**Background**

A site-security operator needs a wheeled patrol robot for outdoor grounds with paved paths, ramps and doorways. Guards watch through it, talk through it and follow its alarms. The operator owns the fleet, repairs it in its own workshop and already has charging docks. The maker is a sheet-metal and machining shop. It will build 200 a year by hand, has no press or injection tools for large panels, and buys sheet in fixed gauges.

**Goals**

- Patrol for 8 hours on a charge, at a mean draw of 190 W.
- Travel at 5 km/h, climb 10° ramps and stand on them without power.
- Send six video streams by day and night: an all-round view, a zoom view and a thermal view.
- Aim zoom and thermal at any bearing within 4 s, from 40° below level to 80° above, from at least 1.2 m above ground. The zoom view must stay usable in rain.
- Speak, listen, sense gas, light its way and show warning lights.
- Stop its drive when its front touches something.
- Let one person change the battery with hand tools, and reach the electronics with the robot standing on its wheels.

**Constraints**

- Pass 900 mm doorways and turn round on a path 1.6 m wide.
- Stay below 1.7 m in every position, with at least 70 mm clear under the body at all times.
- Weigh at most 105 kg ready to run.
- Accept zoom and thermal cameras 0.5 kg heavier than the first ones.
- Charge at the existing 48 V docks: two contacts 80 mm apart, 375 mm above ground, at the robot's tail.
- Seal to IP54.
- Carry an emergency stop control to ISO 13850, 0.6 to 1.7 m above ground.

## Design

**What the shift and the path ask for**

Eight hours at 190 W is 1,520 Wh. At 80 % discharge that needs 1,900 Wh. A 40 Ah pack would hold 1,920 Wh and leave almost nothing for ageing, so I take a 48 V, 50 Ah lithium iron phosphate pack: 2,400 Wh and 20 kg. It is the heaviest single piece, so it lies lowest, on the frame's two sills.

The path decides the steering. With a 520 mm wheelbase and 40° of lock, a steered front axle turns about a point 620 mm from the middle of the rear axle. The front corner then sweeps a circle of about 2.7 m. Four fixed wheels, driven side against side, turn on the spot. The bumper's corner lies 391 mm out and 602 mm forward, so the circle is 1.44 m.

**The price of turning on the spot**

Skidding sets the drive's torque. The wheels stand 347 mm out and 260 mm fore and aft, so 0.6 of each tyre's friction acts along the robot. At 97 kg and friction 0.8, one side needs 0.8 × 952 N × 0.6 / 2 × 0.235 m = 54 N m. A 105 kg robot on a 10° ramp needs only 21 N m a side.

Each side has a 400 W servo of 1.27 N m, a 20:1 planetary gearbox and a 14:31 chain stage: 1.27 × 20 × 31/14 × 0.9 = 50.6 N m rated. The peak is 80 N m. At 3,000 rpm the robot does 6 km/h.

Four hub motors would double the drivers and motor leads, and a wheel without grip would waste its motor. One chain per side sends the torque to whichever axle grips. The cost is that a broken chain leaves that whole side without drive or brake. So each side needs a second spring brake, directly on an axle, weak enough not to tip the robot. Whether one that still stops it on a ramp fits beside the suspension must be checked.

Gearbox and servo are 234 mm long, but only 225 mm lies between motor plate and middle. The two motors therefore pass each other, one 45 mm behind centre and one 45 mm ahead.

**Wheels that rise without upsetting the chain**

A rigid frame would lift a wheel on uneven paving. A trailing arm would move the axle along the chain. I use parallelograms across the robot: two 70 mm arms per wheel, so the wheel stays upright and moves almost square to the chain. It drops 18 mm and rises 16 mm before the buffer. Sprung shoes on both upper strands take up the small change in length.

The spring gives 9.8 N/mm × 21 mm = 206 N along a damper leaning 27°, or 183 N upright per corner.

At the axle's outer bearing, a wheel's 238 N at 131 mm and a scrub force of 190 N at 235 mm give 76 N m. On a 25 mm axle with an 18 mm bore that is 76,000 / 1,120 mm³ = 68 MPa, before chain pull. Two strands' 2,550 N at 29 mm add 74 N m square to that: 106 N m in all, or 95 MPa. Tempered 42CrMo4 yields at about 750 MPa, but the keyway leaves only 1.5 mm of wall over the bore, and fatigue there has still to be worked out.

The chain pulls with 80 N m / 62.8 mm = 1.27 kN per strand, and an idle axle can feel two strands. A 30 × 20 × 1.2 mm S355 tube joins each side's two suspension towers and closes that pull: 2,550 N / 111 mm² = 23 MPa, with twist on top. The chain runs 110 mm outboard of the tube, which makes 281 N m; the stress where tube, sills and rails share it must be calculated.

The 3.00-12 tyres are bought. Their rims are sand cast in A356, with six spokes and a barrel turned to 3 mm.

**A frame of tube, a body of folded sheet**

At 200 a year and without large press tools, the frame is sawn 20 mm steel tube with laser-cut plates, welded and powder coated. The body is 5052 sheet, 1.21 mm for the skins and 0.91 mm for side walls and ribs, cut, folded, welded at the corners and bonded. This rules out double curves, so nose and tail are upright flats below 45° slopes.

Of the large covers, only the deck is rounded. It is vacuum formed in ASA over a single tool, with 3.5° of draft. A folded aluminium beam under it carries the 5G antennas and the radio box. Small shapes such as sonar plates and lead combs are printed in PA12.

**Six views from one mast**

Four fixed wide-angle cameras sit in a ring on the mast, at 45° to the direction of travel, with an infrared lamp between the front two. Zoom and thermal share a head above them, on a tilt axis 1,372 mm up. Two separate pan heads would need two drives and would block each other's view.

The mast is 178 × 1.6 mm aluminium tube, wide enough for the gas sensor, the harness and a connector block. Ring housing, pan base, head housing and cap are investment cast in A356, because each joins thin walls with seats, bosses or lugs in a single piece.

**A head that a hand may push**

A belt drive would need a brake to hold its aim. A single-start worm with a lead angle of 4.1° should hold by friction above about 0.07; whether it creeps when driving shakes it is to be tested. A NEMA 17 stepper gives 0.2 × 60 × 0.35 = 4.2 N m at the pan and 0.2 × 50 × 0.35 = 3.5 N m at the tilt. Two cameras, each 0.5 kg heavier and 125 mm forward, add 1.2 N m.

A push by hand could harm the mesh, so both wheels are clamped by disc springs and set to slip at 6 and 5 N m. Optical switches find home again. A slip ring allows endless panning. A small wiper clears the zoom pane.

**Stopping**

The stop button and the bumper's contact edge each make a safety relay drop two contactors. The spring brakes then close. They hold at least 1 N m × 44.3 = 44 N m a side.

The edge is only 26 mm deep. Braking with 49 N m a side gives 417 N / 97 kg = 4.3 m/s², or 0.32 m from 6 km/h. Touch alone therefore can't protect a person at full speed. The lidar and the four ultrasonic probes in front must slow the robot first. Both report only to the computer, so a safety-rated laser scanner, approved for outdoor use, must also trip the safety relay, early enough for a downhill stop. Its place and its protective field have still to be worked out; until then a person ahead isn't protected at full speed.

**Leads and access**

Leads run in clips on frame and body and in combs inside the mast. Most kinds of circuit have a plug of their own. Ring and head unplug in the mast's top, on loops of lead.

The battery slides out through a tail door: ten door screws, two battery screws and four plugs. With six screws out, the deck slides up the mast onto two 200 mm props and uncovers the electronics tray. The radio box then passes the head's foot with only 2 mm to spare, so the deck must be lifted straight. Its hole has 5 mm of play round the mast and can't ensure that, so it needs a guide.

**Order of assembly**

Weld and coat the frame. Hang the axles, then fit motors and chains, the loaded tray, belly pan, bumper and battery. Bolt down the mast, lower the body and then the deck over it. Build ring and head on the bench, plug them in and lower them on. Seals and wheels come last, then the chains are set with the robot standing.

**Check against the brief**

- 8 hours: met on paper, even with a fifth of the pack lost to ageing: 2,400 × 0.8 × 0.8 / 190 = 8.1 h; to be tested. That leaves 2 W to spare, so the draw must be measured with the scanner, second brakes and added lamps; above 192 W a larger pack is needed.
- Speed: met, 6 km/h.
- Ramp: met with both chains whole. A side needs 21 N m; the drive gives 50.6 and the brake holds 44. With a broken chain it is missed, as that side then has no brake.
- Six streams: fitted. All-round coverage is to be tested. At night the ring's only infrared lamp faces forward, through a port that passes about 90°, so the side and rear views depend on other light: by night they are missed. Three more lamps must face the rear and both sides, within the 190 W. A screw and three openings of the camera carrier lie where they would stand, so carrier and leads have to be laid out anew for them. No lamp turns with the zoom camera either, so outside the headlamps' beam its night view is missed: the head needs an infrared lamp of its own.
- Aiming: half a turn takes 3 s at 60°/s, and 120° of tilt 3 s at 40°/s; range 45° down to 90° up; axis at 1.37 m. Met on paper, speed under load to be tested.
- Rain on the zoom pane: to be tested.
- Speakers, microphone, gas sensor, headlamps and light bar: fitted.
- Stop on contact: met only where the contact edge is touched. A strip of 638 mm would leave 72 mm of tyre bare on each side, so beam and edge are as wide as the tyres, 782 mm. The edge is only 42 mm high, so a touch on the nose or a tyre above it is missed. A second edge as wide must stand before the nose; where it hides neither headlamps nor ultrasonic probes has to be worked out. Stopping distance is the weak spot above.
- Battery access: met for tools and room, as 228 × 168 mm passes an opening of 236 × 178 mm; time, and lifting 20 kg from 142 mm above ground, to be tested. Electronics access: missed for one person, who must hold the deck up while fitting the props that are stowed under it. It could drop on hands, so the props must swing down and lock by themselves, and unlock from outside while both hands hold the deck. Their hinges and catches have still to be worked out.
- Doorway: met, 790 mm wide over the bumper's caps. Turning: met for room, 1.44 m. It needs 54 N m a side against 50.6 rated, and 58 at 105 kg, so it draws on the motors' peak, and long turns on rough ground are to be tested.
- Height: met, about 1.55 m with the cameras pointing steeply up.
- Clearance: met on paper under the floor, 120 mm standing and about 99 mm with the buffers squeezed. A sharp 10° crest takes 22 mm of that: 99 − 22 = 77 mm. A floor 15 mm lower would leave only 62. The tyres' squash may take 7 mm, and is still to be measured. Under the bumper it is missed at the foot of a 10° ramp, which rises 52 mm below the beam: 117 − 52 = 65 mm, and less with the buffers squeezed. A higher beam needs new brackets, which have to be worked out.
- Mass: about 97 kg estimated, within 105 but over my own 80 kg budget. That leaves 8 kg, or 7 kg with the heavier cameras, for the second brakes, scanner, added lamps, second edge, tray stiffener and the other parts still to be added; to be weighed with them.
- Heavier cameras: met on torque. With roughly 1 N m for the pods' own nose weight, the tilt needs about 2.2 N m of its 3.5.
- Dock: met, contacts 80 mm apart at 375 mm.
- IP54: missed as drawn, since a 1 mm wire enters the floor's twelve open 3 mm drains; they need drain valves. The rest is to be tested; fan filters, speaker slots and hub seals are the likeliest leaks.
- Stop control: met for height, 0.99 m up, and for colour. The white roof alone would lack the yellow background that ISO 13850 asks for, so a yellow disc of 60 mm lies under the red button. The standard also wants at least performance level c, which the stop circuit has yet to be shown to reach by calculation.

One further weak spot is the electronics tray. Its sheet is soft between the rails and relies on the cases screwed to it. It needs a stiffener from rail to rail, still to be sized.

The model below doesn't have the second brakes, the laser scanner, the second edge, the three added lamps, the zoom camera's lamp, the self-locking props, the deck's guide, the drain valves, the tray's stiffener or the higher bumper yet. I hold back its release until they are made and the open calculations and tests are passed.

design.py (build123d, millimetres) builds the pieces and their assembly, and ends with product, the parts list, where each made piece names the folder of its shop programs. Part 1 of 6:

FILE: design.py
"""Four-wheel skid-steer security patrol robot. It faces -y; its left side is +x."""
from math import acos, asin, atan2, copysign, cos, degrees, hypot, pi, radians, sin, sqrt, tan

from build123d import *


def polar(r, angle):
    return r * cos(radians(angle)), r * sin(radians(angle))


def bolt_circle(d, count, start=0):
    return [polar(d / 2, start + 360 * k / count) for k in range(count)]


def pair(pitch, x=0, y=0):
    return [(x - pitch / 2, y), (x + pitch / 2, y)]


def four(dx, dy, x=0, y=0):
    return pair(dx, x, y - dy / 2) + pair(dx, x, y + dy / 2)


# Sheet gauges, and the inside radius that each is bent to
LEAF_T, WALL_T, SKIN_T, PANEL_T, TOWER_T, BRACKET_T, PLATE_T, HEAVY_T, THICK_T, SLAB_T = 0.38, 0.91, 1.21, 1.52, 1.9, 2.28, 3.04, 4.76, 6.35, 9.53
BEND_R = {LEAF_T: 2, WALL_T: 1.2, SKIN_T: 1.5, PANEL_T: 2, TOWER_T: 2, BRACKET_T: 2.5, PLATE_T: 4, HEAVY_T: 6}
CLEAR = {2: 2.4, 3: 3.4, 4: 4.5, 5: 5.5, 6: 6.6, 8: 9}  # ISO 273 medium
CLINCH_HOLE = {3: 4.2, 4: 5.4, 6: 8.7}
WASHER_T = {5: 1, 6: 1.6}
SLIP = 0.03  # play of a hub on its shaft
DOWEL_PRESS = 0.02  # a dowel's hole is reamed so much under size
RELIEF_D, RELIEF_L = 4.4, 2  # behind an M6 thread

# Wheels
TYRE_D, TYRE_W, RIM_D, WHEEL_X, TREAD_PITCHES, TREAD_DEPTH = 470, 88, 304, 347, 44, 4
AXLE_Y, AXLE_Z = 260, TYRE_D / 2
WHEEL_FACE_X, WHEEL_DISC_T, WHEEL_PILOT, WHEEL_BOLTS = 337, 8, 50, bolt_circle(80, 6)
RIM_W, RIM_FLANGE_H, RIM_SEAT_W, RIM_SEAT_TAPER, RIM_WELL, RIM_WALL = 55, 14, 11, 5, 9, 3  # drop-centre contour MT 2.15 x 12 of ISO 4249-3
SPOKES, SPOKE_W, SPOKE_BACK, SPOKE_T, SPOKE_TAPER_D = 6, 28, 1.5, (8.5, 4.5), 230  # a spoke's thickness at the dish and at the rim
DISH_D, RIM_RIB_D, RIM_RIB_FLARE, CAST_DRAFT = (98, 122), 275, 1, 1.5  # the spokes flare into a rib round the well
TYRE_WALL, BEAD_GRIP, VALVE_HOLE, VALVE_Z = 7, 0.4, 8.3, -4  # the tyres run at 1.2 bar

# Frame
TUBE, TUBE_WALL, MAST_BEAM_WALL = 20, 1.2, 1.6
SILL_X, SILL_HALF_L, CROSS_HALF_L = 108, 358, 205
RAIL_X, RAIL_Z, MID_BEAM_Y = 215, 440, -120
PAD_W, BATTERY, BATTERY_Y, BATTERY_PINS = 22, (228, 350, 168), 158, pair(190, 0, 11)
BATTERY_BOLTS = pair(2 * SILL_X - TUBE - PAD_W, 0, SILL_HALF_L - PAD_W / 2 - BATTERY_Y)
STRUT_W, STRUT_Z, STRUT_PLAY, HANGER_PITCH = 30, 318, 0.4, 172
TOWER_BEND_R, TOWER_WINDOW_W, TOWER_WINDOWS = 3, 75, ((-89, -60), (-46, 66), (96, 192))  # from and to, above the axle
STRUT_SLOT, CHEEK_WINDOW, CHEEK_WINDOW_AT = (56, 12, 5), (16, 36, 7), (137, 144)
SPEAKER_X, SPEAKER_Z, SPEAKER_SCREWS = 75, 215, four(66, 66)

# Suspension, about the axle's height
PIN_L, CARRIER_X, INNER_PIN_X, PIN_RISE, PIN_D = 92, 222, 132, 54, 10
PIN_SHIM_T = 0.5  # at each end of a pin, picked from 0.3 to 0.7 to fill the fork as it was folded and coated
CHEEK_GAP = PIN_L + 2 * PIN_SHIM_T
ARM_L, ARM_EYE, ARM_WEB, ARM_PLAY = 70, 16.5, 2.2, 0.6
BUSH_BORE, BUSH_D, BUSH_L, BUSH_FLANGE = PIN_D + 0.05, 12, 12, 1  # E10 as sold, for ground tube
DAMPER_L, DAMPER_LEAN, DAMPER_EYE_W = 135, 27, 16  # at ride height
SWING, BUFFER_L = (-15, 13), 11  # of the arms, from full droop to the rubber buffer
SPRING_SEAT, SPRING_D, SPRING_WIRE, SPRING_COILS, SPRING_FREE, DAMPER_THREAD = 28, 34, 3.5, 5.5, 100, 25  # 9.8 N/mm; sunk by 21, it carries a corner's 183 N

# Axles and chain drive
AXLE_D, HUB_BEARING_D, HUB_BEARING_W, HUB_SPACER_L, SEAL_SLEEVE_L, OUTER_BEARING_X = 25, 47, 12, 27, 21, 210  # 6005
HOUSING_D, HOUSING_SCREWS, SEAL_D, SEAL_BORE, HUB_D = 56, bolt_circle(68, 4, 45), 42, 32, 38
HUB_FLANGE_D, HUB_HOLE, HUB_GROOVE_D, HUB_GROOVE_X = 96, 18, 92.7, (WHEEL_FACE_X - 7.7, WHEEL_FACE_X - 4.3)  # for an O-ring of 2.5
AXLE_BORE, AXLE_END_BORE, AXLE_HEAD_BORE, AXLE_NUT_H, NUT_RING_T = 14, 18, 20, 7, 2  # KM5 on a DIN 988 support ring
AXLE_KEY, DRIVE_KEY, SHORT_KEY = (8, 7, 4, 56), (5, 5, 3, 32), (5, 5, 3, 16)  # DIN 6885 A: width, height, depth in the shaft, length
CHAIN_PITCH, CHAIN_ROLLER, CHAIN_PIN, CHAIN_PLATE_H, CHAIN_PLATE_T, CHAIN_INSIDE, CHAIN_W, TOOTH_W = 12.7, 7.75, 4.09, 10.3, 1.5, 4.88, 12.9, 4.4  # ISO 606 083
AXLE_TEETH, SPROCKET_L, SPROCKET_HOLE, SPROCKET_HOLES = 31, 20, 25, bolt_circle(80, 7)
DRIVE_TEETH, DRIVE_HUB_D, DRIVE_HUB = 14, 28, (-13, 23)
MOTOR_Y, MOTOR_Z, GEARBOX_L, GEARBOX_SHAFT, GEARBOX_PILOT, GEARBOX_SCREWS = 45, 367, 92, 16, 52, bolt_circle(62, 4, 45)
SERVO_SCREWS, SERVO_L = bolt_circle(70, 4, 45), 142
IDLER_TEETH, IDLER_HUB_D, IDLER_W = 13, 37, 13
ROLLER_DROP, ROLLER_SPREAD, ROLLER_SLOT = 43, 62, (46, 64)  # slid to the slots' inner ends, the idlers take up 33 of chain: 2 % of its 124 links
# At ride height the sprung shoes hold 4.5 of spare chain; the axles' travel asks for 2.7 at most
SHOE_SPREAD, SHOE_Z, SHOE_R, SHOE_H, SHOE_STROKE = 135, 289, 40, 10, (-16, 24)
TENSIONER_TOP, TENSIONER_STEM, TENSIONER_SCREWS = 124, (10, 7), pair(30, 0, 117)  # above the shoe's face
SERVICE_HOLE, SIGHT_HOLE_AT, SPANNER_HOLE_AT = 50, (MOTOR_Y - SHOE_SPREAD, 425), (-10, 326)

# Electronics tray
TRAY_HALF_W, TRAY_Y, TRAY_BOLTS, STANDOFF_H = 252, (-70, 232), four(2 * RAIL_X, 250, 0, 85), 10
TONGUE_X, TONGUE_Y = (-196, 120), 282
PLUGS = {"Power plug": (21, 10, 10, 18, 6, 9, "two-pole plug 90 A, size XT90"),
         "Charge plug": (15.5, 8, 8, 14, 4, 5, "two-pole plug 60 A, size XT60"),
         "Motor plug": (18, 12, 10, 16, -3, 8, "six-pole motor and brake plug 23 A"),
         "Plug 48 V": (11, 6, 7, 10, -3, 3, "two-pole plug 20 A, key A"),
         "Plug 24 V": (11, 6, 7, 10, 0, 3, "two-pole plug 20 A, key B"),
         "Plug 12 V": (11, 6, 7, 10, 3, 3, "two-pole plug 20 A, key C"),
         "Network plug": (11.7, 8, 10, 12, 0, 3, "Ethernet plug RJ45"),
         "Encoder plug": (14, 6, 6, 10, 4, 3, "fourteen-pole encoder plug 1 A"),
         "Safety plug": (14, 7, 6, 10, -4, 3, "coded six-pole plug 5 A"),
         "Probe plug": (7, 5, 5, 8, 0, 1, "two-pole plug 2 A for an ultrasonic probe"),
         "Coaxial plug": (8, 8, 8, 10, 0, 3, "coaxial plug FAKRA C"),
         "Micro plug": (5, 2.6, 4, 6, 1, 0.5, "keyed eight-pole micro plug 1 A, 7.4 x 5"),
         "Plug": (9, 7, 5, 9, 2, 3, "keyed signal plug 1 A")}
POWER_PLUG, CHARGE_PLUG, MOTOR_PLUG, PLUG_48, PLUG_24, PLUG_12, NETWORK_PLUG, ENCODER_PLUG, SAFETY_PLUG, PROBE_PLUG, COAXIAL_PLUG, MICRO_PLUG, SIGNAL_PLUG = PLUGS
# Boxed units with a lug at each end: length, width, height, places (x, y, turn), cooling fins, sockets
UNITS = {"Computer": (190, 150, 62, [(0, 143, 0)], 14, {"supply": PLUG_24} | dict.fromkeys(("inertial", "base board", "driver 0", "sonar", "battery"), SIGNAL_PLUG)
                      | {"network": NETWORK_PLUG} | dict.fromkeys(("driver 1", "relay", "amplifier"), SIGNAL_PLUG)),
         "Servo driver": (120, 76, 36, [(-160, 155, 90), (160, 155, -90)], 8,
                          {"bus": SIGNAL_PLUG, "encoder": ENCODER_PLUG, "supply": POWER_PLUG, "motor": MOTOR_PLUG, "relay": SAFETY_PLUG, "release": PLUG_24}),
         "Converter 24 V": (74, 58, 32, [(-168, 25, 90)], 7, {"in": PLUG_48, "relay": PLUG_24, "computer": PLUG_24}),
         "Converter 12 V": (74, 58, 32, [(168, 25, -90)], 7, {"in": PLUG_48, "out": PLUG_12}),
         "Contactor": (64, 40, 50, [(-228, 16, 90), (-228, 150, 90)], 0, {"in": POWER_PLUG, "coil": SAFETY_PLUG, "out 0": POWER_PLUG, "out 1": POWER_PLUG}),
         "Safety relay": (150, 36, 60, [(230, 88, -90)], 0, dict.fromkeys(("stop", "key", "reset", "driver 0", "driver 1", "coil 1", "coil 0", "edge"), SAFETY_PLUG)
                          | {"computer": SIGNAL_PLUG, "supply": PLUG_24, "head in": PLUG_12, "head out": PLUG_12}),
         "Fuse block": (80, 40, 30, [(-76, 36, 0)], 0, {"out": POWER_PLUG, "24 V": PLUG_48, "in": POWER_PLUG, "12 V": PLUG_48}),
         "Fuse block 12 V": (92, 40, 30, [(59, -36, 0)], 0, dict.fromkeys(("base board", "router", "sonar", "switch", "mast", "head motors", "amplifier", "in"), PLUG_12)),
         "Network switch": (130, 56, 28, [(60, 33, 0)], 0, {"supply": PLUG_12} | dict.fromkeys(range(1, 10), NETWORK_PLUG)),
         "Amplifier": (60, 36, 22, [(160, -46, 0)], 0, {"supply": PLUG_12} | dict.fromkeys(("in", 0, 1), SIGNAL_PLUG)),
         "Inertial unit": (36, 36, 20, [(-160, -46, 0)], 0, {"antenna": COAXIAL_PLUG, "computer": SIGNAL_PLUG}),
         "Sonar controller": (130, 40, 24, [(-39, 258, 180)], 0, {"supply": PLUG_12, "computer": SIGNAL_PLUG} | dict.fromkeys((3, 2, 4, 5, 6, 7, 1, 0), PROBE_PLUG)),
         "Charge guard": (50, 40, 24, [(79, 258, 180)], 0, {"out": CHARGE_PLUG, "in": CHARGE_PLUG}),
         "Release block": (48, 32, 16, [(-156, 254, 180)], 0, dict.fromkeys(("key", "stop", "driver 1", "driver 0"), PLUG_24))}
SPARE_SOCKET = ("Contactor", "out 0", 0)
LUG_L, LUG_T, SOCKET_WALL, PLUG_SEAT = 12, 2, 1.2, 0.5
BASE_BOARD, BASE_BOARD_AT, BASE_BOARD_SCREWS = (110, 64), (-55, -28), four(102, 56)

# Body
HALF_L, HALF_W = 500, 295
FLOOR_Z, CREASE_Z, BROW_Z, TOP_Z = 120, 220, 418, 594  # over a sharp crest of 10 degrees, with the buffers squeezed, 77 stay clear
FLOOR_HALF_W = 244.5
FLOOR_BEND_R, RIM_SEAL_Z = 6, CREASE_Z - 0.1
FLOOR_HALF_L = HALF_L - (CREASE_Z - FLOOR_Z)  # chin and bonnet slope at 45 degrees
TOP_HALF_L = HALF_L - (TOP_Z - BROW_Z)
SHOULDER = [(367, 496), (357, 584), (347, TOP_Z)]  # x, z from the skirt's edge upward
ARCH = [(HALF_W, 450, 50), (308, 473, 25)]
LEDGE_W = 79
HUB_NOTCH_W, HUB_NOTCH_H = 48, 84
V_RING_SEAT, V_RING_H, V_RING_W, V_RING_FITTED = 128, 7, 8, 11.6  # VA-130, fitted width 10.5 +-1.5; it is 9.2 at full droop
SEAL_PLATE, SEAL_PLATE_HOLE, SEAL_PLATE_Z, SEAL_PLATE_SCREWS = (148, 182), 98, AXLE_Z - 1, pair(158) + pair(112, 0, 73)
RIB_X, RIB_DEPTH, DRAINS = (240, 88), 30, [(x, y) for x in (-220, 0, 220) for y in (-365, -120, 120, 365)]
FLANGE_W, RIVET_IN, RIVET_HOLE, WALL_RIVET_Y, RIB_RIVET_Y = 14, 8.5, 3.1, (-200, 0, 200), -268
COVER_W, COVER_H, COVER_Z, COVER_LAP, COVER_FOAM_T, COVER_GAP = 204, 144, 354, 16, 1.5, 1
COVER_SCREWS = [(i * (COVER_W - COVER_LAP) / 2, j * (COVER_H - COVER_LAP) / 2) for i in (-1, 0, 1) for j in (-1, 1)]
DOOR_HALF_W, DOOR_Z, DOOR_LAP = 118, (139, 317), 20  # the battery's opening in tail and pan
SLOT_W, SLOT_L, SLOT_PITCH, SLOT_Z, SLOT_COUNT = 29, 58, 60, 192, 6
CHIN_SLOTS, CHIN_SCREEN = [((k - (SLOT_COUNT - 1) / 2) * SLOT_PITCH, 0) for k in range(SLOT_COUNT)], (335, 64)
PAN_BOLT_X, PAN_BOLT_Z = 181, (178, 160)
LAMP_X, LAMP_Z, LAMP_D, LAMP_BODY_D = 213, 299, 74, 66
SONAR_X, SONAR_Z, SONAR_W, SONAR_H = 137, 301, 76, 70
SONAR_SCREWS, FRONT_SONARS = four(65, 58), pair(2 * SONAR_X, 0, SONAR_Z)
REAR_SONARS = pair(360, 0, 262)
PROBE_D, PROBE_PITCH, PROBE_DROP, PROBE_RISE, PROBE_LEAN = 19, 31, 10, 8, 8
PEDESTAL_HALF_W, PEDESTAL_FRONT, PEDESTAL_Z = 77, -484, 580
HATCH_W, HATCH_H, HATCH_Z, HATCH_LAP = 400, 180, 506, 22
FOAM_T, GASKET_T = 3, 2  # a foam gasket as cut, and as squeezed
SHOULDER_SCREW_D, SHOULDER_SCREW_HOLE, SHOULDER_SCREW_L = 7, 7.8, 5  # of hatch and battery door
HATCH_SCREWS = [(i * (HATCH_W - HATCH_LAP) / 4, j * (HATCH_H - HATCH_LAP) / 2) for i in range(-2, 3) for j in (-1, 0, 1) if j or abs(i) == 2]
BUTTON_X, BUTTON_HOLE = {"Reset button": -45, "Brake switch": 20, "Main switch": 90}, 22.5  # IEC 60947-5-1 panel hole
FAN_X, FAN_Z, FAN_SIZE, FAN_DEPTH = 235, 345, 80, 25
FAN_SCREWS = four(71.5, 71.5)
CHARGE_Z, CHARGE_BLOCK_T, CONTACT_PITCH, CONTACT_SIZE, CONTACT_SEAT, STUD_D, CABLE_LUG_T = 375, 12, 80, (62, 34), 7, 10, 1.2

# Deck
DECK_Z, DECK_EDGE_Z, DECK_WALL, DECK_DRAFT = 682, 660, 2.6, 3.5
DECK_FOOT_Z = TOP_Z + GASKET_T
DECK_HALF_W, DECK_CORNER_Y, DECK_NOSE_X, DECK_NOSE_Y, DECK_FLAT_X, DECK_LEAN = 345, 253, 117, 321, 200, 15
DECK_SCREW_X, DECK_SCREW_RISE = 94, 11
ANTENNA_X, ANTENNA_Y, ANTENNA_L = 158, 30, 600
N_THREAD, N_PITCH, N_STUD_L, N_NUT_H, N_ENGAGED, N_PLUG_OUTLET = 25.4 * 5 / 8, 25.4 / 24, 20, 3.2, 6, (24, 0, 22)  # N connector, 5/8-24 UNEF
SATELLITE_AT = (0, 215)
BEAM_HALF_W, BEAM_DEPTH, BEAM_FOOT_X, PROP_L, PROP_SEATS = 82, 22, 315, 200, pair(120, 0, -13)
LIGHT_BAR_Y, LIGHT_BAR_L, LIGHT_BAR_FEET, LIGHT_BAR_RISE = 110, 372, 330, 19
RADIO_W, RADIO_D, RADIO_H, RADIO_Y = 216, 84, 280, -50
RADIO_FEET, RADIO_SCREW_Z, RADIO_TAB = four(170, 36, 0, 4), (50, 230), 24
STOP_BUTTON_Y = 10  # on the radio box's roof, at the height that ISO 13850 asks for
STOP_DISC = (60, 1.5)  # diameter, thickness
RADIO_LEAD_AT, RADIO_LEAD_RISE, LEAD_D, GROMMET_HOLE, RADIO_HOLE = (-72, -102), 15, 6, 14, 36
ROUTER_W, ROUTER_H, ROUTER_Z, ROUTER_SCREWS = 150, 110, 150, four(130, 60)

# Bumper
BUMPER_L, BUMPER_BACK, BUMPER_DEPTH, BUMPER_Z, BUMPER_TOP, BUMPER_FOOT = 782, -534, 42, 149, 42, -32  # as long as the robot is wide over its tyres
BUMPER_WALL, BUMPER_CAP_T = 1.6, 4
EDGE_LEAD_X, EDGE_LEAD_RISE = CHIN_SLOTS[0][0] - 4, 6  # the contact edge's lead enters by the outermost slot
EDGE_H, EDGE_DEPTH = 42, 26
EDGE_OUTLET, EDGE_NOTCH_W = 20, 9  # the lead leaves the edge's foot so far from its trailing end, and slides into an open notch
BRACKET_X, BUMPER_BOLT_X = 199, (220, 244)

# Lidar
LIDAR_Y, POST_D, POST_WALL, POST_FLANGE_D, POST_TOP_D = -411, 104, 1.5, 144, 130
POST_SCREWS, LIDAR_SCREWS, LIDAR_DOWELS = bolt_circle(126, 4), bolt_circle(117, 4, 45), pair(80)
LIDAR_Z, LIDAR_D, LIDAR_BASE_H, LIDAR_WINDOW_H, LIDAR_SEAT_T = 805, 125, 22, 56, SLAB_T
LIDAR_CAP_D, LIDAR_CAP_H, LIDAR_CAP_EDGE, LIDAR_CAP_WALL = 134, 35, 4, PANEL_T

# Mast and camera ring
MAST_Y, MAST_D, MAST_WALL, MAST_TOP = -190, 178, 1.6, 996
MAST_FLANGE_D, MAST_FLANGE_BORE, MAST_BOLTS = 228, 160, bolt_circle(204, 6)
VENT_Z, VENT_L, VENT_W, VENT_ANGLES = 747, 76, 8, (-135, -45)
HAND_HOLE, HAND_HOLE_Z = (70, 130, 20), 565
RING_D, RING_BORE, RING_Z, FLARE_Z, FOOT_Z = 190, 183, 1025, 1124, 1155
COLLAR_CONE, BLEND_R = (4, 14), 12
HEAD_PILOT_D = 22
COLLAR_SPIGOT, COLLAR_RISE, COLLAR_BORE = 18, 15, 166
COLLAR_SCREW_ANGLES, RING_SCREW_RISE = (20, 90, 160), 4.5
RING_MOUTH, RING_MOUTH_L, RING_LEAD_IN = 184.6, 7.5, 2.2  # the screw holes lie in the mouth, which clears the O-ring; a cone of 20 degrees leads on to the bore
RING_GROOVE_D, RING_GROOVE_Z = RING_BORE - 2.4, (10.7, 12.85)  # for an O-ring of 1.5
COLLAR_RELIEFS = (172, 4, 13), (182, 13, 26)  # diameter, from, to
CARRIER_D, CARRIER_SCREWS = 176, bolt_circle(160, 3, 90)
LENS_Z, LENS_ANGLES, IR_ANGLE, PORT_D, PORT_R = 1072, (-135, -45, 45, 135), -90, 45, 92
PORT_HOLE, PORT_FLANGE, PORT_BOSS_R = 37, 2, 89
MIC_Z, MIC_D = 1043, 6
BLOCK_R, BLOCK_W, BLOCK_DEPTH, BLOCK_SCREW_PITCH, BLOCK_CROWN = 56, 24, 16, 14, 10
LENS_THREAD, LENS_PITCH, LENS_THREAD_Z, LOCK_RING_T, SENSOR_SCREWS = 12, 0.5, (-10, 4), 2.5, pair(18)  # S-mount
KEY_W, KEY_L, KEY_H, KEY_BACK = 4, 16, 2, 5  # locating key of a camera block

# Pan base and head
FOOT_W, FOOT_H, FOOT_CORNER, FOOT_BOLTS = 192, 29, 10, four(152, 152)
FOOT_DOWELS = [(-80, -62), (80, 62)]
NECK_D, PAN_SEAM_Z, SEAM_GAP, CAST_WALL = 178, 1234, 3, 2.5
TILT_Z, BARREL_D, BARREL_L, THROAT_D, THROAT_BLEND_R, SKIRT_H = 1372, 172, 184, 168, 5, 23
CAP_SCREW_X, CAP_SCREW_DIP, CAP_WALL, CAP_GAP = 80, 10, 2, 1.4
CAP_LAND_Y, CAP_LUG_W, CAP_LUG_L, CAP_LUG_PLAY, CAP_SEAL_W = 79, 10, 22, 0.2, 3
CAP_GATE_D, CAP_GATE_Z = 16, BARREL_D / 2 - CAP_WALL - 1
HEAD_FLOOR, HEAD_FLOOR_T, BOSS_D = -84, 6, 48
SPINDLE_D, SPINDLE_BORE, SPINDLE_SHOULDER, HEAD_BEARING_D, HEAD_BEARING_W = 25, 14, 28, 37, 7  # 6805
SNAP_GROOVE_D, SNAP_GROOVE_W, SNAP_RING_W, SNAP_RING_T = 38.2, 1.6, 2.3, 1.5  # SB 37
PAN_ROOF_T, PAN_PAD_D, PAN_SPACER_L, PAN_FLANGE_SCREWS, LOCKNUT_THREAD = 5, 146, 23, bolt_circle(44, 4, 45), 20
TILT_BEARING_X, TILT_BOSS_X, TILT_WHEEL_X, STOP_X, TILT_RANGE = 80, 76, 45, -56, (-45, 90)
MODULE, WORM_D, WORM_L, PAN_TEETH, TILT_TEETH, WHEEL_W, WHEEL_HUB_D, WHEEL_HUB_END = 1, 14, 16, 60, 50, 8, 35, 15
BACKLASH, FLAT_DEPTH, FLAT_L, SHAFT_LEAD_HOLE = 0.12, 0.5, 7, 15
# Both worm wheels are held by friction alone, so that a hand on the head slips them before it harms the mesh; greased, the faces have 0.12
TAB_SLOT_W, TAB_SLOT_DEPTH, FLAG_D, PAN_SPRING = 6, 2.4, 42, (20.4, 40, 1.5, 2.2)  # DIN 2093 B40, 2.65 high when free: 1600 N, 6 N m
CLUTCH_SEAT_D, CLUTCH_D, CLUTCH_SCREWS, CLUTCH_HUB_END, CLUTCH_DOWEL_Z, CLUTCH_SCREW_Z, STOP_COLLAR_D = 40, 47, bolt_circle(33, 4, 45), 22, 12, 18, 39
TILT_SPRING, TILT_SPRINGS = (3.2, 8, 0.5, 0.6), 4  # 0.7 high when free, in series under each screw: 4 x 240 N, 5 N m
YOKE_W, YOKE_GAP, YOKE_BACK, YOKE_MOTOR_EAR, YOKE_BEARING_EAR, YOKE_SCREW_PITCH = 44, 48, (19, 27), 4, 5, 30
YOKE_SIDE_DOWELS, YOKE_BACK_DOWELS, YOKE_NOTCH = pair(46), pair(32, 0, 8), (14, 6)
KEEPER_PITCH, WORM_STUD_L, SLIP_RING_L, ROTOR_L = 23, 8, 42, 24
NEMA17_SCREWS, NEMA17_PILOT = four(31, 31), 22
HOME_R, SENSOR_SCREW_PITCH, SLIP_RING_SCREWS = 25, 19, bolt_circle(35, 3, 0)
HEAD_BOARD, HEAD_BOARD_Y, HEAD_BOARD_SCREWS, BOARD_T, BOARD_POST_H = (80, 52), -40, four(72, 44), 1.6, 8
HEADERS = {"Head board": {"supply": (-24, 21), "motor supply": (-13, 21), "tilt motor": (-2, 21), "home switch": (-24, -21), "wiper": (21, -21)},
           "Base board": {"supply": (-40, -25), "bus": (-26, -26), "head motors": (-10, -26), "pan home": (8, -26), "pan motor": (33, -26),
                          "headlamps": (-36, 26), "light bar": (-12, 26), "fans": (12, 26), "infrared lamp": (36, 26)}}

# Pods
POD_X, POD_D, POD_W, POD_L, POD_WALL = 149, 118, 104, 250, 1.6
POD_PORTS, POD_SCREWS, POD_HUB_D, POD_FLANGE_T, POD_RIB = four(64, 75), four(32, 32), 35, 4, 6
BEZEL_T, BEZEL_RIM, BEZEL_RECESS, APERTURE_D = 12.7, 5, 5, 48
SLED_Z, SLED_W, CAMERA_SCREWS = -30, 93.6, four(30, 40, 0, -70)
CAMERA_FRONT, CAMERAS = 1 - POD_L / 2, {"Zoom camera": (52, 96, 46), "Thermal camera": (44, 82, 42)}  # width, length, lens
SHADE_R, SHADE_SIDE, SHADE_DROP, SHADE_FRONT, SHADE_REAR, SHADE_END_ANGLE = 67, 60, 30, -160, 133, 42
SHADE_SCREWS, POD_ACCESS = four(120, 32), 8
WIPER_DROP, WIPER_L, WIPER_PARK, WIPER_SWEEP = 39, 65, 150, 120
WIPER_HUB_Z, WIPER_SCREWS, WIPER_PRELOAD, BLADE_L, BLADE_H = 2, [(0, -4.2), (0, 4.2)], 3, 49, 3
WIPER_MOUNT_T, WIPER_MOTOR_L, WIPER_MOTOR_SCREWS, WIPER_LEVER_D, WIPER_LEVER_L, WIPER_LEVER_W = 8, 40, pair(26), 9, 10, 4
MASK_T, POD_GASKET_T, POD_BACK_GAP, POD_BACK_T = 2, 2, 1.6, TOWER_T

# Harness
CLIP_BASE, CLIP_ROOM = 1.5, (22, 7)
CLIP_RISE = CLIP_BASE + CLIP_ROOM[1] / 2  # of the leads, above the face that a clip sticks to
BODY_LANE_X, LEDGE_CLIP_Y, BONNET_CLIP_Z, END_CLIP_Z = 160, 290, 470, 392
TOWER_LANE_X, TOWER_CLIP_Z, MOTOR_LANE_X, GAS_CLIP_Z = 139, (350, 240), 98, (560, 680)
EDGE_COUPLER_X, EDGE_COUPLER_L, EDGE_COUPLER_RISE = -40, 60, 8
COMB_Y, COMB_Z, COMB_H, COUPLER_Y, COUPLER_Z, COUPLER, COUPLER_SCREWS, SHELF_T = -64, (640, 775), 8, -40, 880, (88, 42, 20), pair(100), 3
# The leads of ring and head, which are unplugged in the mast's top: place across the mast, plug, diameter
MAST_WAYS = {"camera 0": (-35, NETWORK_PLUG, 4), "head motors": (-28, PLUG_12, 4.5), "camera 3": (-21, NETWORK_PLUG, 4), "pan home": (-14, SIGNAL_PLUG, 2),
             "zoom": (-7, NETWORK_PLUG, 4.5), "pan motor": (0, MOTOR_PLUG, 4), "thermal": (7, NETWORK_PLUG, 4.5), "infrared lamp": (14, PROBE_PLUG, 3),
             "camera 2": (21, NETWORK_PLUG, 4), "head": (28, SAFETY_PLUG, 4), "camera 1": (35, NETWORK_PLUG, 4)}
CARRIER_BORE, RING_COMB_BORE, RING_COMB_R, RING_COMB_T = 70, 40, 24, 4
RING_COMB_ANGLES = {f"camera {k}": angle for k, angle in enumerate(LENS_ANGLES)} | {
    "infrared lamp": IR_ANGLE, "zoom": -15, "thermal": 15, "head": 68, "pan motor": 90, "head motors": 112, "pan home": 180}


# ---------------------------------------------------------------- features
ADD, CUT, KEEP = Mode.ADD, Mode.SUBTRACT, Mode.INTERSECT
X, Y, Z = Vector(1, 0, 0), Vector(0, 1, 0), Vector(0, 0, 1)
CENTRE = [(0, 0)]
HERE, ABOUT_FACE = Location(), Rot(0, 0, 180)


def at(x=0, y=0, z=0, normal=Z, across=None):
    """A work plane. Its first axis is x, or y on planes that face sideways."""
    normal = Vector(normal).normalized()
    across = across or (Y if abs(normal.X) > 0.99 else X)
    return Plane((x, y, z), across - normal * across.dot(normal), normal)


def radial(r, angle, z):
    """The work plane that touches an upright cylinder."""
    return at(*polar(r, angle), z, Vector(*polar(1, angle)), Vector(*polar(1, angle + 90)))


def both_sides(half):
    """The corners of one half, followed by their mirror images."""
    return half + [(-c[0], *c[1:]) for c in reversed(half) if c[0]]


def outline(corners):
    """A sketch through corners (x, y) or (x, y, radius)."""
    if sum(a[0] * b[1] - b[0] * a[1] for a, b in zip(corners, corners[1:] + corners[:1])) < 0:
        corners = corners[::-1]
    with BuildSketch() as sketch:
        Polygon(*[c[:2] for c in corners], align=None)
        for x, y, r in (c for c in corners if len(c) > 2 and c[2]):
            fillet(sketch.vertices().sort_by_distance((x, y, 0))[0], r)
    return sketch.sketch


def oblong(w, h, r=0, x=0, y=0):
    return outline([(x + i * w / 2, y + j * h / 2, r) for i, j in ((-1, -1), (1, -1), (1, 1), (-1, 1))])


def prism(sketch, plane, depth, mode=ADD):
    extrude(plane * sketch, depth, dir=plane.z_dir, mode=mode)


def block(x0, x1, y0, y1, z0, z1, r=0, mode=ADD):
    prism(oblong(abs(x1 - x0), abs(y1 - y0), r, (x0 + x1) / 2, (y0 + y1) / 2), at(z=z0), z1 - z0, mode)


def bosses(plane, d, height, spots=CENTRE, mode=ADD):
    with Locations(*[plane.location * Pos(*s) for s in spots]):
        Cylinder(d / 2, height, align=(Align.CENTER, Align.CENTER, Align.MIN), mode=mode)


def holes(plane, d, depth, spots=CENTRE):
    bosses(plane.offset(-depth), d, depth, spots, CUT)


def windows(plane, w, h, r, depth, spots=CENTRE):
    for spot in spots:
        prism(oblong(w, h, r, *spot), plane, -depth, CUT)


def turned(profile, plane=Plane.XY, mode=ADD):
    """Revolves corners (diameter, z), (diameter, z, chamfer) or (diameter, z, 0, radius) about the plane's normal."""
    points, corners = [Vector(c[0] / 2, c[1]) for c in profile], []
    for k, (c, p) in enumerate(zip(profile, points)):
        beside = (points[k - 1], points[(k + 1) % len(points)])
        corners += [tuple(p + (q - p).normalized() * c[2])[:2] for q in beside] if len(c) == 3 else [(p.X, p.Y, *c[3:])]
    section = Plane(plane.origin, plane.x_dir, -plane.y_dir) * outline(corners)
    revolve(section, Axis(plane.origin, plane.z_dir), mode=mode)


def sleeve(bore, outside, length, edge=0, z=0):
    edge = (edge,) if edge else ()
    with BuildPart() as p:
        turned([(bore, z, *edge), (outside, z, *edge), (outside, z + length, *edge), (bore, z + length, *edge)])
    return p.part


def disc(d, height):
    with BuildPart() as p:
        bosses(at(), d, height)
    return p.part


class Facet:
    """One flat of a folded sheet, by the sharp corners (x, y, z) or (x, y, z, radius) of its face."""

    def __init__(self, corners):
        self.points = [Vector(*c[:3]) for c in corners]
        self.radii = [c[3] if len(c) > 3 else 0 for c in corners]
        self.sides = list(zip(self.points, self.points[1:] + self.points[:1]))
        self.ways = [(b - a).normalized() for a, b in self.sides]
        self.normal = sum((a.cross(b) for a, b in self.sides), Vector()).normalized()
        self.setbacks = [0] * len(corners)
        self.bends = {}

    def meets(self, other):
        """The numbers of the two sides along which the facets are joined."""
        for i, (a, b) in enumerate(self.sides):
            for j, ends in enumerate(other.sides):
                along = sorted((p - a).dot(self.ways[i]) for p in ends)
                if all((p - a).cross(self.ways[i]).length < 1e-4 for p in ends) and min(along[1], (b - a).length) - max(along[0], 0) > 1:
                    return i, j

    def corner(self, k):
        """Corner k, drawn back to where the bends begin."""
        k %= len(self.points)
        u, v = self.ways[k - 1], self.ways[k]
        return self.points[k] + (v * self.setbacks[k - 1] - u * self.setbacks[k]) / u.cross(v).dot(self.normal)

    def corners(self):
        """The flat's outline. Where it is wider than a bend, its corner is relieved."""
        for k, r in enumerate(self.radii):
            p, before, after = self.corner(k), self.bends.get((k - 1) % len(self.radii)), self.bends.get(k)
            if before and (before[1] - p).length > 1e-4:
                yield before[1], 0
                p = p if after else p + self.ways[k] * 2
            if after and (after[0] - self.corner(k)).length > 1e-4:
                if not before:
                    yield p - self.ways[k - 1] * 2, 0
                p = after[0]
            yield p, r


def folded(faces, t, outward, r=None):
    """Sheet of thickness t behind the faces, bent wherever a face shares a side with an earlier one."""
    r, facets, bends = r or BEND_R[t], [], []
    for corners in faces:
        facet = Facet(corners)
        parent = next((f for f in facets if f.meets(facet)), None)
        if parent:
            i, j = parent.meets(facet)
            facet = Facet(corners[::-1]) if parent.ways[i].dot(facet.ways[j]) > 0 else facet
            i, j = parent.meets(facet)
            angle = parent.normal.get_angle(facet.normal)
            convex = parent.normal.cross(facet.normal).dot(parent.ways[i]) > 0
            parent.setbacks[i] = facet.setbacks[j] = (r + t * convex) * tan(radians(angle / 2))
            bends.append((parent, i, facet, j, angle, convex))
        elif facet.normal.dot(outward) < 0:
            facet = Facet(corners[::-1])
        facets.append(facet)
    for parent, i, child, j, angle, convex in bends:
        way = parent.ways[i]
        start = max(parent.corner(i).dot(way), child.corner(j + 1).dot(way))
        end = min(parent.corner(i + 1).dot(way), child.corner(j).dot(way))
        parent.bends[i] = [parent.corner(i) + way * (u - parent.corner(i).dot(way)) for u in (start, end)]
        child.bends[j] = [child.corner(j) + way * (u - child.corner(j).dot(way)) for u in (end, start)]
        root = Plane(parent.bends[i][0], way, way.cross(parent.normal))
        axis = Axis(root.origin - parent.normal * (r + t), way) if convex else Axis(root.origin + parent.normal * r, -way)
        revolve(root * oblong(end - start, t, 0, (end - start) / 2, -t / 2), axis, angle)
    for facet in facets:
        plane = Plane(facet.points[0], facet.ways[0], facet.normal)
        prism(outline([(*tuple(plane.to_local_coords(p))[:2], radius) for p, radius in facet.corners()]), plane, -t)


# ---------------------------------------------------------------- standard parts
def key_socket(z, across_flats, depth):
    prism(outline(bolt_circle(across_flats / cos(pi / 6), 6)), at(z=z), -depth, CUT)


def make_cap_screw(d, length):
    head, key = {2: (3.8, 1.5), 3: (5.5, 2.5), 4: (7, 3), 5: (8.5, 4), 6: (10, 5), 8: (13, 6)}[d]
    with BuildPart() as p:
        turned([(0, -length), (d, -length, min(0.12 * d, 0.6)), (d, 0), (head, 0), (head, d, 0.09 * d), (0, d)])
        key_socket(d, key, 0.55 * d)
    return p.part


def make_button_screw(d, length):
    head, key = {3: (5.7, 2), 4: (7.6, 2.5), 5: (9.5, 3), 6: (10.5, 4)}[d]
    with BuildPart() as p:
        turned([(0, -length), (d, -length, min(0.12 * d, 0.6)), (d, 0), (head, 0), (head, 0.08 * d), (0.9 * head, 0.22 * d), (0.46 * head, 0.55 * d), (0, 0.55 * d)])
        key_socket(0.55 * d, key, 0.33 * d)
    return p.part


def make_shoulder_screw():
    """Its shoulder clamps the skin on the clinch nut behind it, and stops the cover at its gasket's squeeze."""
    d, grip = SHOULDER_SCREW_D, GASKET_T + SKIN_T
    with BuildPart() as p:
        turned([(0, -SHOULDER_SCREW_L), (4, -SHOULDER_SCREW_L, 0.5), (4, 0), (d, 0), (d, grip), (11, grip), (11, grip + 2, 0.8), (0, grip + 2)])
        key_socket(grip + 2, 3, 2.5)
    return p.part


def make_countersunk_screw(d, length):
    with BuildPart() as p:
        turned([(0, -length), (d, -length, 0.1 * d), (d, -0.62 * d), (2.24 * d, 0), (0, 0)])
        key_socket(0, 2, 0.44 * d)
    return p.part


def make_set_screw(d, length):
    with BuildPart() as p:
        turned([(0, -length), (d, -length, 0.12 * d), (d, 0), (0, 0)])
        key_socket(0, d / 2, 0.39 * length)
    return p.part


def make_dowel(d, length):
    with BuildPart() as p:
        turned([(0, 0), (d, 0, 0.1 * d), (d, length, 0.1 * d), (0, length)])
    return p.part


def make_rivet():
    grip = SKIN_T + WALL_T
    with BuildPart() as p:
        turned([(0, -grip - 1.8), (2.6, -grip - 1.45), (4.4, -grip - 0.65), (5.2, -grip), (3, -grip), (3, 0), (5.2, 0), (4.4, 0.65), (2.6, 1.45), (0, 1.8)])
    return p.part


def make_nut(d):
    flats, height = {3: (5.5, 2.4), 4: (7, 3.2), 5: (8, 4.7), 6: (10, 5.2), 10: (16, 8.4), 16: (24, 8)}[d]
    with BuildPart() as p:
        prism(outline(bolt_circle(flats / cos(pi / 6), 6)), at(), height)
        turned([(d, 0), (flats, 0), (flats + height, height / 2), (flats, height), (d, height)], mode=KEEP)
    return p.part


def make_nylon_insert_nut():
    with BuildPart() as p:
        add(make_nut(5))
        turned([(5, 4.7), (7.6, 4.7), (6.4, 6.2), (5, 6.2)])
    return p.part


def make_clinch_nut(d):
    body, height = {3: (6.3, 1.5), 4: (7.9, 2), 6: (11, 4)}[d]
    with BuildPart() as p:
        turned([(d, -0.9), (CLINCH_HOLE[d], -0.9), (CLINCH_HOLE[d], 0), (body, 0), (body, height), (d, height)])
    return p.part


def o_ring(bore, cord):
    with BuildPart() as p:
        Torus((bore + cord) / 2, cord / 2)
    return p.part


def make_standoff():
    return sleeve(3, CLINCH_HOLE[3], STANDOFF_H)


# ---------------------------------------------------------------- frame
SILL_Z = FLOOR_Z + SKIN_T + 1
SILL_TOP = SILL_Z + TUBE
TOWER_X = SILL_X + TUBE / 2
PAD_Z = TOP_Z - SKIN_T - THICK_T
TRAY_Z = RAIL_Z + TUBE + THICK_T


def open_tube(length, width=TUBE, wall=TUBE_WALL):
    with BuildPart() as p:
        prism(oblong(width, TUBE, 2), at(z=-length / 2), length)
        windows(at(z=length / 2), width - 2 * wall, TUBE - 2 * wall, 2 - wall, length)
    return p.part


def tube(length, wall=TUBE_WALL):
    with BuildPart() as p:
        add(open_tube(length, wall=wall))
        holes(at(0, TUBE / 2, 0, Y), 4, wall)  # vent
    return p.part


def make_sill():
    return tube(2 * SILL_HALF_L)


def make_cross_member():
    return tube(2 * CROSS_HALF_L)


def make_mast_beam():
    return tube(2 * CROSS_HALF_L, MAST_BEAM_WALL)


def make_rail():
    return tube(2 * AXLE_Y + TUBE)


def make_body_post():
    return tube(PAD_Z - RAIL_Z - TUBE)


def make_nut_pad():
    with BuildPart() as p:
        prism(oblong(PAD_W, PAD_W, 3), at(), THICK_T)
        holes(at(z=THICK_T), 5, THICK_T)
    return p.part


STRUT_FACE_X = TOWER_X + TOWER_T + STRUT_W
HANGER_L = RAIL_X + TUBE / 2 - STRUT_FACE_X
TOWER_HALF_W, TOWER_REACH = CHEEK_GAP / 2 + TOWER_T, round(STRUT_FACE_X + 2)


def make_chain_strut():
    """Runs through both cheeks of a side's two towers. The chain pulls far outboard of them: the strut holds them apart and keeps them from twisting."""
    return open_tube(2 * (AXLE_Y + TOWER_HALF_W), STRUT_W)


def make_strut_hanger():
    """Ties a lower corner of the motor plate to the strut."""
    return tube(HANGER_L)


OUTER_PIN_X = INNER_PIN_X + ARM_L
DAMPER_WAY = Vector(-sin(radians(DAMPER_LEAN)), 0, cos(radians(DAMPER_LEAN)))
DAMPER_FOOT = Vector(OUTER_PIN_X, 0, PIN_RISE)
DAMPER_HEAD = DAMPER_FOOT + DAMPER_WAY * DAMPER_L


def make_tower():
    """The frame's side of one suspension: a channel from sill to beam, about the axle's height. The strut lies on its web, in a notch of each cheek."""
    x, w, z0, z1 = TOWER_X, TOWER_HALF_W, SILL_Z + 2 - AXLE_Z, RAIL_Z - TOWER_T - AXLE_Z
    with BuildPart() as p:
        folded([[(x, -w, z0), (x, w, z0), (x, w, z1), (x, -w, z1)],
                *[[(x, y, z0), (x + 16, y, z0), (TOWER_REACH, y, -PIN_RISE - 12, 10), (TOWER_REACH, y, z1), (x, y, z1)] for y in (-w, w)]], TOWER_T, -X, TOWER_BEND_R)
        holes(at(0, -w, 0, -Y), 6.2, 2 * w, [(INNER_PIN_X, -PIN_RISE), (INNER_PIN_X, PIN_RISE), (DAMPER_HEAD.X, DAMPER_HEAD.Z)])
        for low, high in TOWER_WINDOWS:
            windows(at(x + TOWER_T, 0, (low + high) / 2, X), TOWER_WINDOW_W, high - low, 14, TOWER_T)
        windows(at(TOWER_REACH, 0, STRUT_Z - AXLE_Z, X), 2 * (TOWER_T + TOWER_BEND_R + 2), TUBE + STRUT_PLAY, 1, TOWER_REACH - x, pair(2 * w))  # right through the bends
        windows(at(x + TOWER_T, 0, STRUT_Z - AXLE_Z, X), *STRUT_SLOT, TOWER_T)  # for a slot weld
        windows(at(0, -w, 0, -Y), *CHEEK_WINDOW, 2 * w, [CHEEK_WINDOW_AT])
    return p.part


def make_tower_cap():
    with BuildPart() as p:
        block(TOWER_X, TOWER_REACH, -TOWER_HALF_W, TOWER_HALF_W, 0, TOWER_T, 2)
        windows(at((TOWER_X + TOWER_REACH) / 2, 0, TOWER_T, Z, Y), 24, 22, 6, TOWER_T, pair(56))
    return p.part


def mast_foot():
    """The outline of the mast's flange and of its seat."""
    return outline([(*corner, 20) for corner in bolt_circle(MAST_FLANGE_D + 2, 6)])


def make_mast_seat():
    with BuildPart() as p:
        prism(mast_foot(), at(), HEAVY_T)
        holes(at(z=HEAVY_T), MAST_D + 6, HEAVY_T)
        holes(at(z=HEAVY_T), CLINCH_HOLE[6], HEAVY_T, MAST_BOLTS)
    return p.part


def make_motor_plate():
    top, w, (near, far) = RAIL_Z + TUBE / 2 - MOTOR_Z, (HANGER_PITCH + TUBE) / 2 + 2, ROLLER_SLOT
    with BuildPart() as p:
        prism(outline(both_sides([(16, -44, 8), (24, -ROLLER_DROP - 20, 5), (w, -ROLLER_DROP - 20, 3), (w, 18 - ROLLER_DROP, 14), (44, 22 - ROLLER_DROP, 16), (44, top, 3)])), at(), HEAVY_T)
        face = at(z=HEAVY_T)
        holes(face, GEARBOX_PILOT + 0.3, HEAVY_T)
        holes(face, CLEAR[5], HEAVY_T, GEARBOX_SCREWS)
        windows(face, far - near + 10.4, 10.4, 0.5, HEAVY_T, pair(near + far, 0, -ROLLER_DROP))  # the square necks of the idlers' bolts slide in these
        windows(face, 60, 32, 8, HEAVY_T, [(0, 52)])
    return p.part


def make_tensioner_bracket():
    low, top = TENSIONER_TOP - 15, RAIL_Z + TUBE / 2 - SHOE_Z
    with BuildPart() as p:
        prism(outline(both_sides([(23, low, 5), (23, TENSIONER_TOP, 5), (12, top, 2)])), at(), TOWER_T)
        holes(at(z=TOWER_T), CLINCH_HOLE[4], TOWER_T, TENSIONER_SCREWS)
    return p.part


def make_battery_bar():
    """Stands across the sills; the battery slides up to it, and its two pins enter the holes."""
    with BuildPart() as p:
        prism(outline(both_sides([(SILL_X + 8, 0), (SILL_X + 8, 22, 6), (70, 22, 6), (56, 12, 6)])), at(), PLATE_T)
        holes(at(z=PLATE_T), 8.5, PLATE_T, BATTERY_PINS)
    return p.part


def pan_lug(side):
    """A gusset that is notched over a cross member, with a flange behind the chin."""
    low, high = (chin_plane(z).offset(-SKIN_T).origin for z in (PAN_BOLT_Z[1] - 9, PAN_BOLT_Z[0] + 9))
    x, y = side * 20, -SILL_HALF_L - TUBE
    with BuildPart() as p:
        folded([[(x, high.Y, high.Z), (x, low.Y, low.Z), (x, low.Y + 8, low.Z + 8), (x, y - 2, SILL_Z + 8), (x, y, SILL_Z + 8), (x, y, SILL_TOP), (x, y + TUBE - 2, SILL_TOP),
                 (x, y + TUBE - 2, SILL_TOP + 18, 6), (x, high.Y + 16, high.Z + 16, 4)],
                [(x, high.Y, high.Z), (x, low.Y, low.Z), (-side * 12, low.Y, low.Z, 4), (-side * 12, high.Y, high.Z, 4)]], PLATE_T, X * side)
        for z in PAN_BOLT_Z:
            holes(chin_plane(z).offset(-SKIN_T), CLINCH_HOLE[6], PLATE_T)
    return p.part


def make_left_pan_lug():
    return pan_lug(1)


def make_right_pan_lug():
    return pan_lug(-1)


def make_speaker_baffle():
    z = SPEAKER_Z - SILL_Z
    with BuildPart() as p:
        prism(outline(both_sides([(SPEAKER_X + 46, 4), (SPEAKER_X + 46, z + 46, 8)])), at(), SKIN_T)
        for x in (-SPEAKER_X, SPEAKER_X):
            holes(at(x, z, SKIN_T), 72, SKIN_T)
            holes(at(x, z, SKIN_T), CLINCH_HOLE[4], SKIN_T, SPEAKER_SCREWS)
            windows(at(x, 37, SKIN_T), 56, 22, 8, SKIN_T)
        windows(at(z=SKIN_T), 44, 84, 10, SKIN_T, [(0, z - 12)])
    return p.part


def make_speaker():
    with BuildPart() as p:
        prism(oblong(80, 80, 8), at(), 3)
        turned([(0, -38), (46, -38, 1), (46, -22), (70, -4), (70, 0), (0, 0)])
        turned([(0, -6), (14, -7), (22, -12), (66, 3), (0, 3)], mode=CUT)
        holes(at(z=3), CLEAR[4], 3, SPEAKER_SCREWS)
    return p.part

def plug_nose(kind, grip=0):
    length, thickness, _, _, key, *_ = PLUGS[kind]
    return oblong(thickness + grip, length + grip) - oblong(3, 1.6, 0, thickness / 2, key)


def socket(face, kind):
    length, thickness, depth, *_ = PLUGS[kind]
    prism(oblong(thickness + 2 * SOCKET_WALL, length + 2 * SOCKET_WALL), face, PLUG_SEAT + depth)
    prism(plug_nose(kind), face, PLUG_SEAT + depth, CUT)


def make_plug(kind):
    length, thickness, depth, height, *_ = PLUGS[kind]
    with BuildPart() as p:
        extrude(at(z=PLUG_SEAT + depth) * oblong(thickness + 2 * SOCKET_WALL, length + 2 * SOCKET_WALL), height, taper=2)
        prism(plug_nose(kind, 0.04), at(z=PLUG_SEAT), depth)
    return p.part


def socket_row(length, width, height, kinds):
    return {word: (at((k + 0.5 - len(kinds) / 2) * length / len(kinds), 14 - width / 2, height), kind) for k, (word, kind) in enumerate(kinds.items())}


SOCKETS = {name: socket_row(*unit[:3], unit[-1]) for name, unit in UNITS.items()}
SOCKETS["Servo"] = {"motor": (at(10, 41, -80, -Z), MOTOR_PLUG), "encoder": (at(-10, 41, -124, -Z), ENCODER_PLUG)}
SOCKETS["Battery"] = {word: (at(x, BATTERY[1] / 2, 140, Y), kind) for word, x, kind in (("power", -62, POWER_PLUG), ("reserve", -20, PLUG_24), ("bus", 10, SIGNAL_PLUG), ("charge", 62, CHARGE_PLUG))}
SOCKETS |= {word: {way: (at(x, -11 if kind == NETWORK_PLUG else 9, side * COUPLER[2] / 2, Z * side), kind) for way, (x, kind, _) in MAST_WAYS.items()}
            for word, side in (("Coupler in", -1), ("Coupler out", 1))}
SOCKETS |= {name: {"lead": (at(0, CAMERA_FRONT + length, 2, Y), MICRO_PLUG)} for name, (_, length, _) in CAMERAS.items()}  # these plugs pass through both shafts
SOCKETS["Wiper motor"] = {"lead": (at(0, 0, -WIPER_MOTOR_L, -Z), MICRO_PLUG)}


def make_battery():
    w, length, h = BATTERY
    with BuildPart() as p:
        prism(oblong(w, length, 8), at(), h)
        fillet(p.edges().group_by(Axis.Z)[-1], 4)
        block(12 - w / 2, w / 2 - 12, 0, length / 2 + 24, 0, 3, 5)
        holes(at(z=3), CLEAR[6], 3, BATTERY_BOLTS)
        for x, z in BATTERY_PINS:
            turned([(0, 0), (8, 0), (8, 5), (2, 14), (0, 14)], at(x, -length / 2, z, -Y))
        block(-60, 60, 0, length / 2 + 38, 70, 86, 10)  # handle
        block(-50, 50, length / 2, length / 2 + 28, 70, 86, 4, CUT)
        for face, kind in SOCKETS["Battery"].values():
            socket(face, kind)
    return p.part


def make_tow_eye():
    with BuildPart() as p:
        turned([(0, -13), (6, -13, 0.6), (6, 0), (20, 0), (17, 6), (0, 6)])
        with Locations(at(0, 0, 18, Y)):
            Torus(14, 3.9)
    return p.part


# ---------------------------------------------------------------- suspension and axles
ARM_W, CARRIER_HALF_W = PIN_L - 2 * BUSH_FLANGE - ARM_PLAY, CHEEK_GAP / 2 + HEAVY_T
ARM_NOTCH = (26, DAMPER_EYE_W + 0.6, 4.2)
INNER_BEARING_X = OUTER_BEARING_X - HUB_SPACER_L - HUB_BEARING_W
SEAL_X = OUTER_BEARING_X + HUB_BEARING_W
SPROCKET_X = SEAL_X + SEAL_SLEEVE_L
CHAIN_X = SPROCKET_X + TOOTH_W / 2
HUB_END_X = WHEEL_FACE_X + WHEEL_DISC_T


def make_axle_carrier():
    x, w, h = CARRIER_X, CARRIER_HALF_W, PIN_RISE + 12
    with BuildPart() as p:
        folded([[(x, *corner) for corner in both_sides([(20, 18 - h, 10), (36, -h), (w, -h), (w, h), (36, h), (20, h - 18, 10)])],
                *[[(x, y, -h), (OUTER_PIN_X - 12, y, -h, 10), (OUTER_PIN_X - 12, y, h, 10), (x, y, h)] for y in (-w, w)]], HEAVY_T, X)
        holes(at(0, -w, 0, -Y), 6.2, 2 * w, [(OUTER_PIN_X, -PIN_RISE), (OUTER_PIN_X, PIN_RISE)])
        holes(at(x, 0, 0, X), HOUSING_D + 0.3, HEAVY_T)
        holes(at(x, 0, 0, X), CLEAR[5], HEAVY_T, HOUSING_SCREWS)
    return p.part


def arm_bar(bore):
    """A length of the arms' extrusion: two eyes and a web."""
    with BuildPart() as p:
        with BuildSketch(at(z=-ARM_W / 2)) as section:
            Rectangle(ARM_L, ARM_WEB)
            with Locations(*pair(ARM_L)):
                Circle(ARM_EYE / 2)
            fillet([v for v in section.vertices() if abs(v.Y) > 0.1], 3)
        extrude(amount=ARM_W)
        holes(at(z=ARM_W / 2), bore, ARM_W, pair(ARM_L))
    return p.part


def make_suspension_arm():
    """As wide as the tower, so that its four bushes take the chain's pull. The damper's eye stands in the notch."""
    with BuildPart() as p:
        add(arm_bar(BUSH_D))
        windows(at(ARM_L / 2, ARM_EYE / 2, 0, Y), *ARM_NOTCH, ARM_EYE)
    return p.part


def make_pivot_pin():
    """It enters its fork with play, and is then shimmed and screwed fast between the cheeks."""
    with BuildPart() as p:
        turned([(5, -PIN_L / 2), (PIN_D, -PIN_L / 2, 0.4), (PIN_D, PIN_L / 2, 0.4), (5, PIN_L / 2)])
        for end in (-1, 1):
            holes(at(0, 0, end * PIN_L / 2, Z * end), 6, 16)
    return p.part


def make_pin_shim():
    """Also the thrust face of the bush beside it."""
    return sleeve(6.2, 18, PIN_SHIM_T)


def make_bush():
    with BuildPart() as p:
        turned([(BUSH_BORE, BUSH_FLANGE - BUSH_L), (BUSH_D, BUSH_FLANGE - BUSH_L, 0.3), (BUSH_D, 0), (18, 0), (18, BUSH_FLANGE), (BUSH_BORE, BUSH_FLANGE)])
    return p.part


def make_upper_spacer():
    return sleeve(PIN_D + 0.2, 15, (PIN_L - DAMPER_EYE_W) / 2 - 0.2)


DAMPER_SPANS = [DAMPER_HEAD - Vector(INNER_PIN_X, 0, PIN_RISE) - (X * ARM_L).rotate(Axis.Y, -angle) for angle in SWING]  # from eye to eye, at the ends of the swing
DAMPER_STROKE = [DAMPER_L - span.length for span in DAMPER_SPANS]
DAMPER_SWING = [span.get_angle(Z) - DAMPER_LEAN for span in DAMPER_SPANS]


def damper_eye(z):
    bosses(at(0, DAMPER_EYE_W / 2, z, -Y), 18, DAMPER_EYE_W)
    holes(at(0, -DAMPER_EYE_W / 2, z, -Y), BUSH_BORE, DAMPER_EYE_W)


PISTON, BUFFER_SEAT = (80, 86), SPRING_SEAT + 2


def make_damper():
    """Its body meets the buffer while the piston still has half the buffer's length to go."""
    droop, bump = DAMPER_STROKE
    nose, low, high, seat = BUFFER_SEAT + BUFFER_L + bump, PISTON[0] + droop, PISTON[1] + bump + BUFFER_L / 2, DAMPER_L - SPRING_SEAT
    with BuildPart() as p:
        turned([(8.1, nose), (23, nose, 1), (23, seat - 12), (DAMPER_THREAD, seat - 12), (DAMPER_THREAD, seat + 12, 0.6), (14, seat + 12), (14, DAMPER_L - 6), (0, DAMPER_L - 6),
                (0, high), (18.1, high), (18.1, low), (8.1, low)])
        damper_eye(DAMPER_L)
    return p.part


COLLAR_H = 7
COLLAR_LOCK = radial(DAMPER_THREAD / 2 + 5, 0, DAMPER_L - SPRING_SEAT + COLLAR_H / 2)


def make_spring_collar():
    """Sets the ride height of its corner; a set screw locks it."""
    with BuildPart() as p:
        add(sleeve(DAMPER_THREAD, SPRING_D + 2, COLLAR_H, 0.5, DAMPER_L - SPRING_SEAT))
        holes(COLLAR_LOCK.offset(1), 4, 8)
    return p.part


def make_damper_rod():
    with BuildPart() as p:
        turned([(0, 6), (14, 6), (14, SPRING_SEAT - 8), (SPRING_D + 2, SPRING_SEAT - 4), (SPRING_D + 2, SPRING_SEAT), (26, SPRING_SEAT), (26, BUFFER_SEAT, 0.5),
                (8, BUFFER_SEAT), (8, PISTON[0]), (18, PISTON[0]), (18, PISTON[1]), (0, PISTON[1])])
        damper_eye(0)
    return p.part


def make_bump_buffer():
    with BuildPart() as p:
        turned([(8, BUFFER_SEAT), (22, BUFFER_SEAT), (18, BUFFER_SEAT + BUFFER_L), (8, BUFFER_SEAT + BUFFER_L)])
    return p.part


def make_road_spring():  # coil springs are drawn as their envelopes
    return sleeve(SPRING_D - 2 * SPRING_WIRE, SPRING_D, DAMPER_L - 2 * SPRING_SEAT)


def make_bearing_housing():
    """Along z from the robot's middle plane, as are the axle, its key, the hub, the seal drum and the V-ring."""
    d, start, flange, end = HUB_BEARING_D, INNER_BEARING_X - 6, CARRIER_X - HEAVY_T, SEAL_X + 8
    with BuildPart() as p:
        turned([(d, start, 0.5), (HOUSING_D - 1, start, 0.5), (HOUSING_D - 1, flange - 8), (79, flange - 8, 0.5), (79, flange, 0.5), (HOUSING_D, flange), (HOUSING_D, end, 0.5),
                (SEAL_D, end, 0.5), (SEAL_D, SEAL_X), (d, SEAL_X),
                (d, INNER_BEARING_X), (d + 2.5, INNER_BEARING_X), (d + 2.5, INNER_BEARING_X - 1.85), (d, INNER_BEARING_X - 1.85)])  # DIN 472 groove
        holes(at(z=flange), 5, 8, HOUSING_SCREWS)
    return p.part
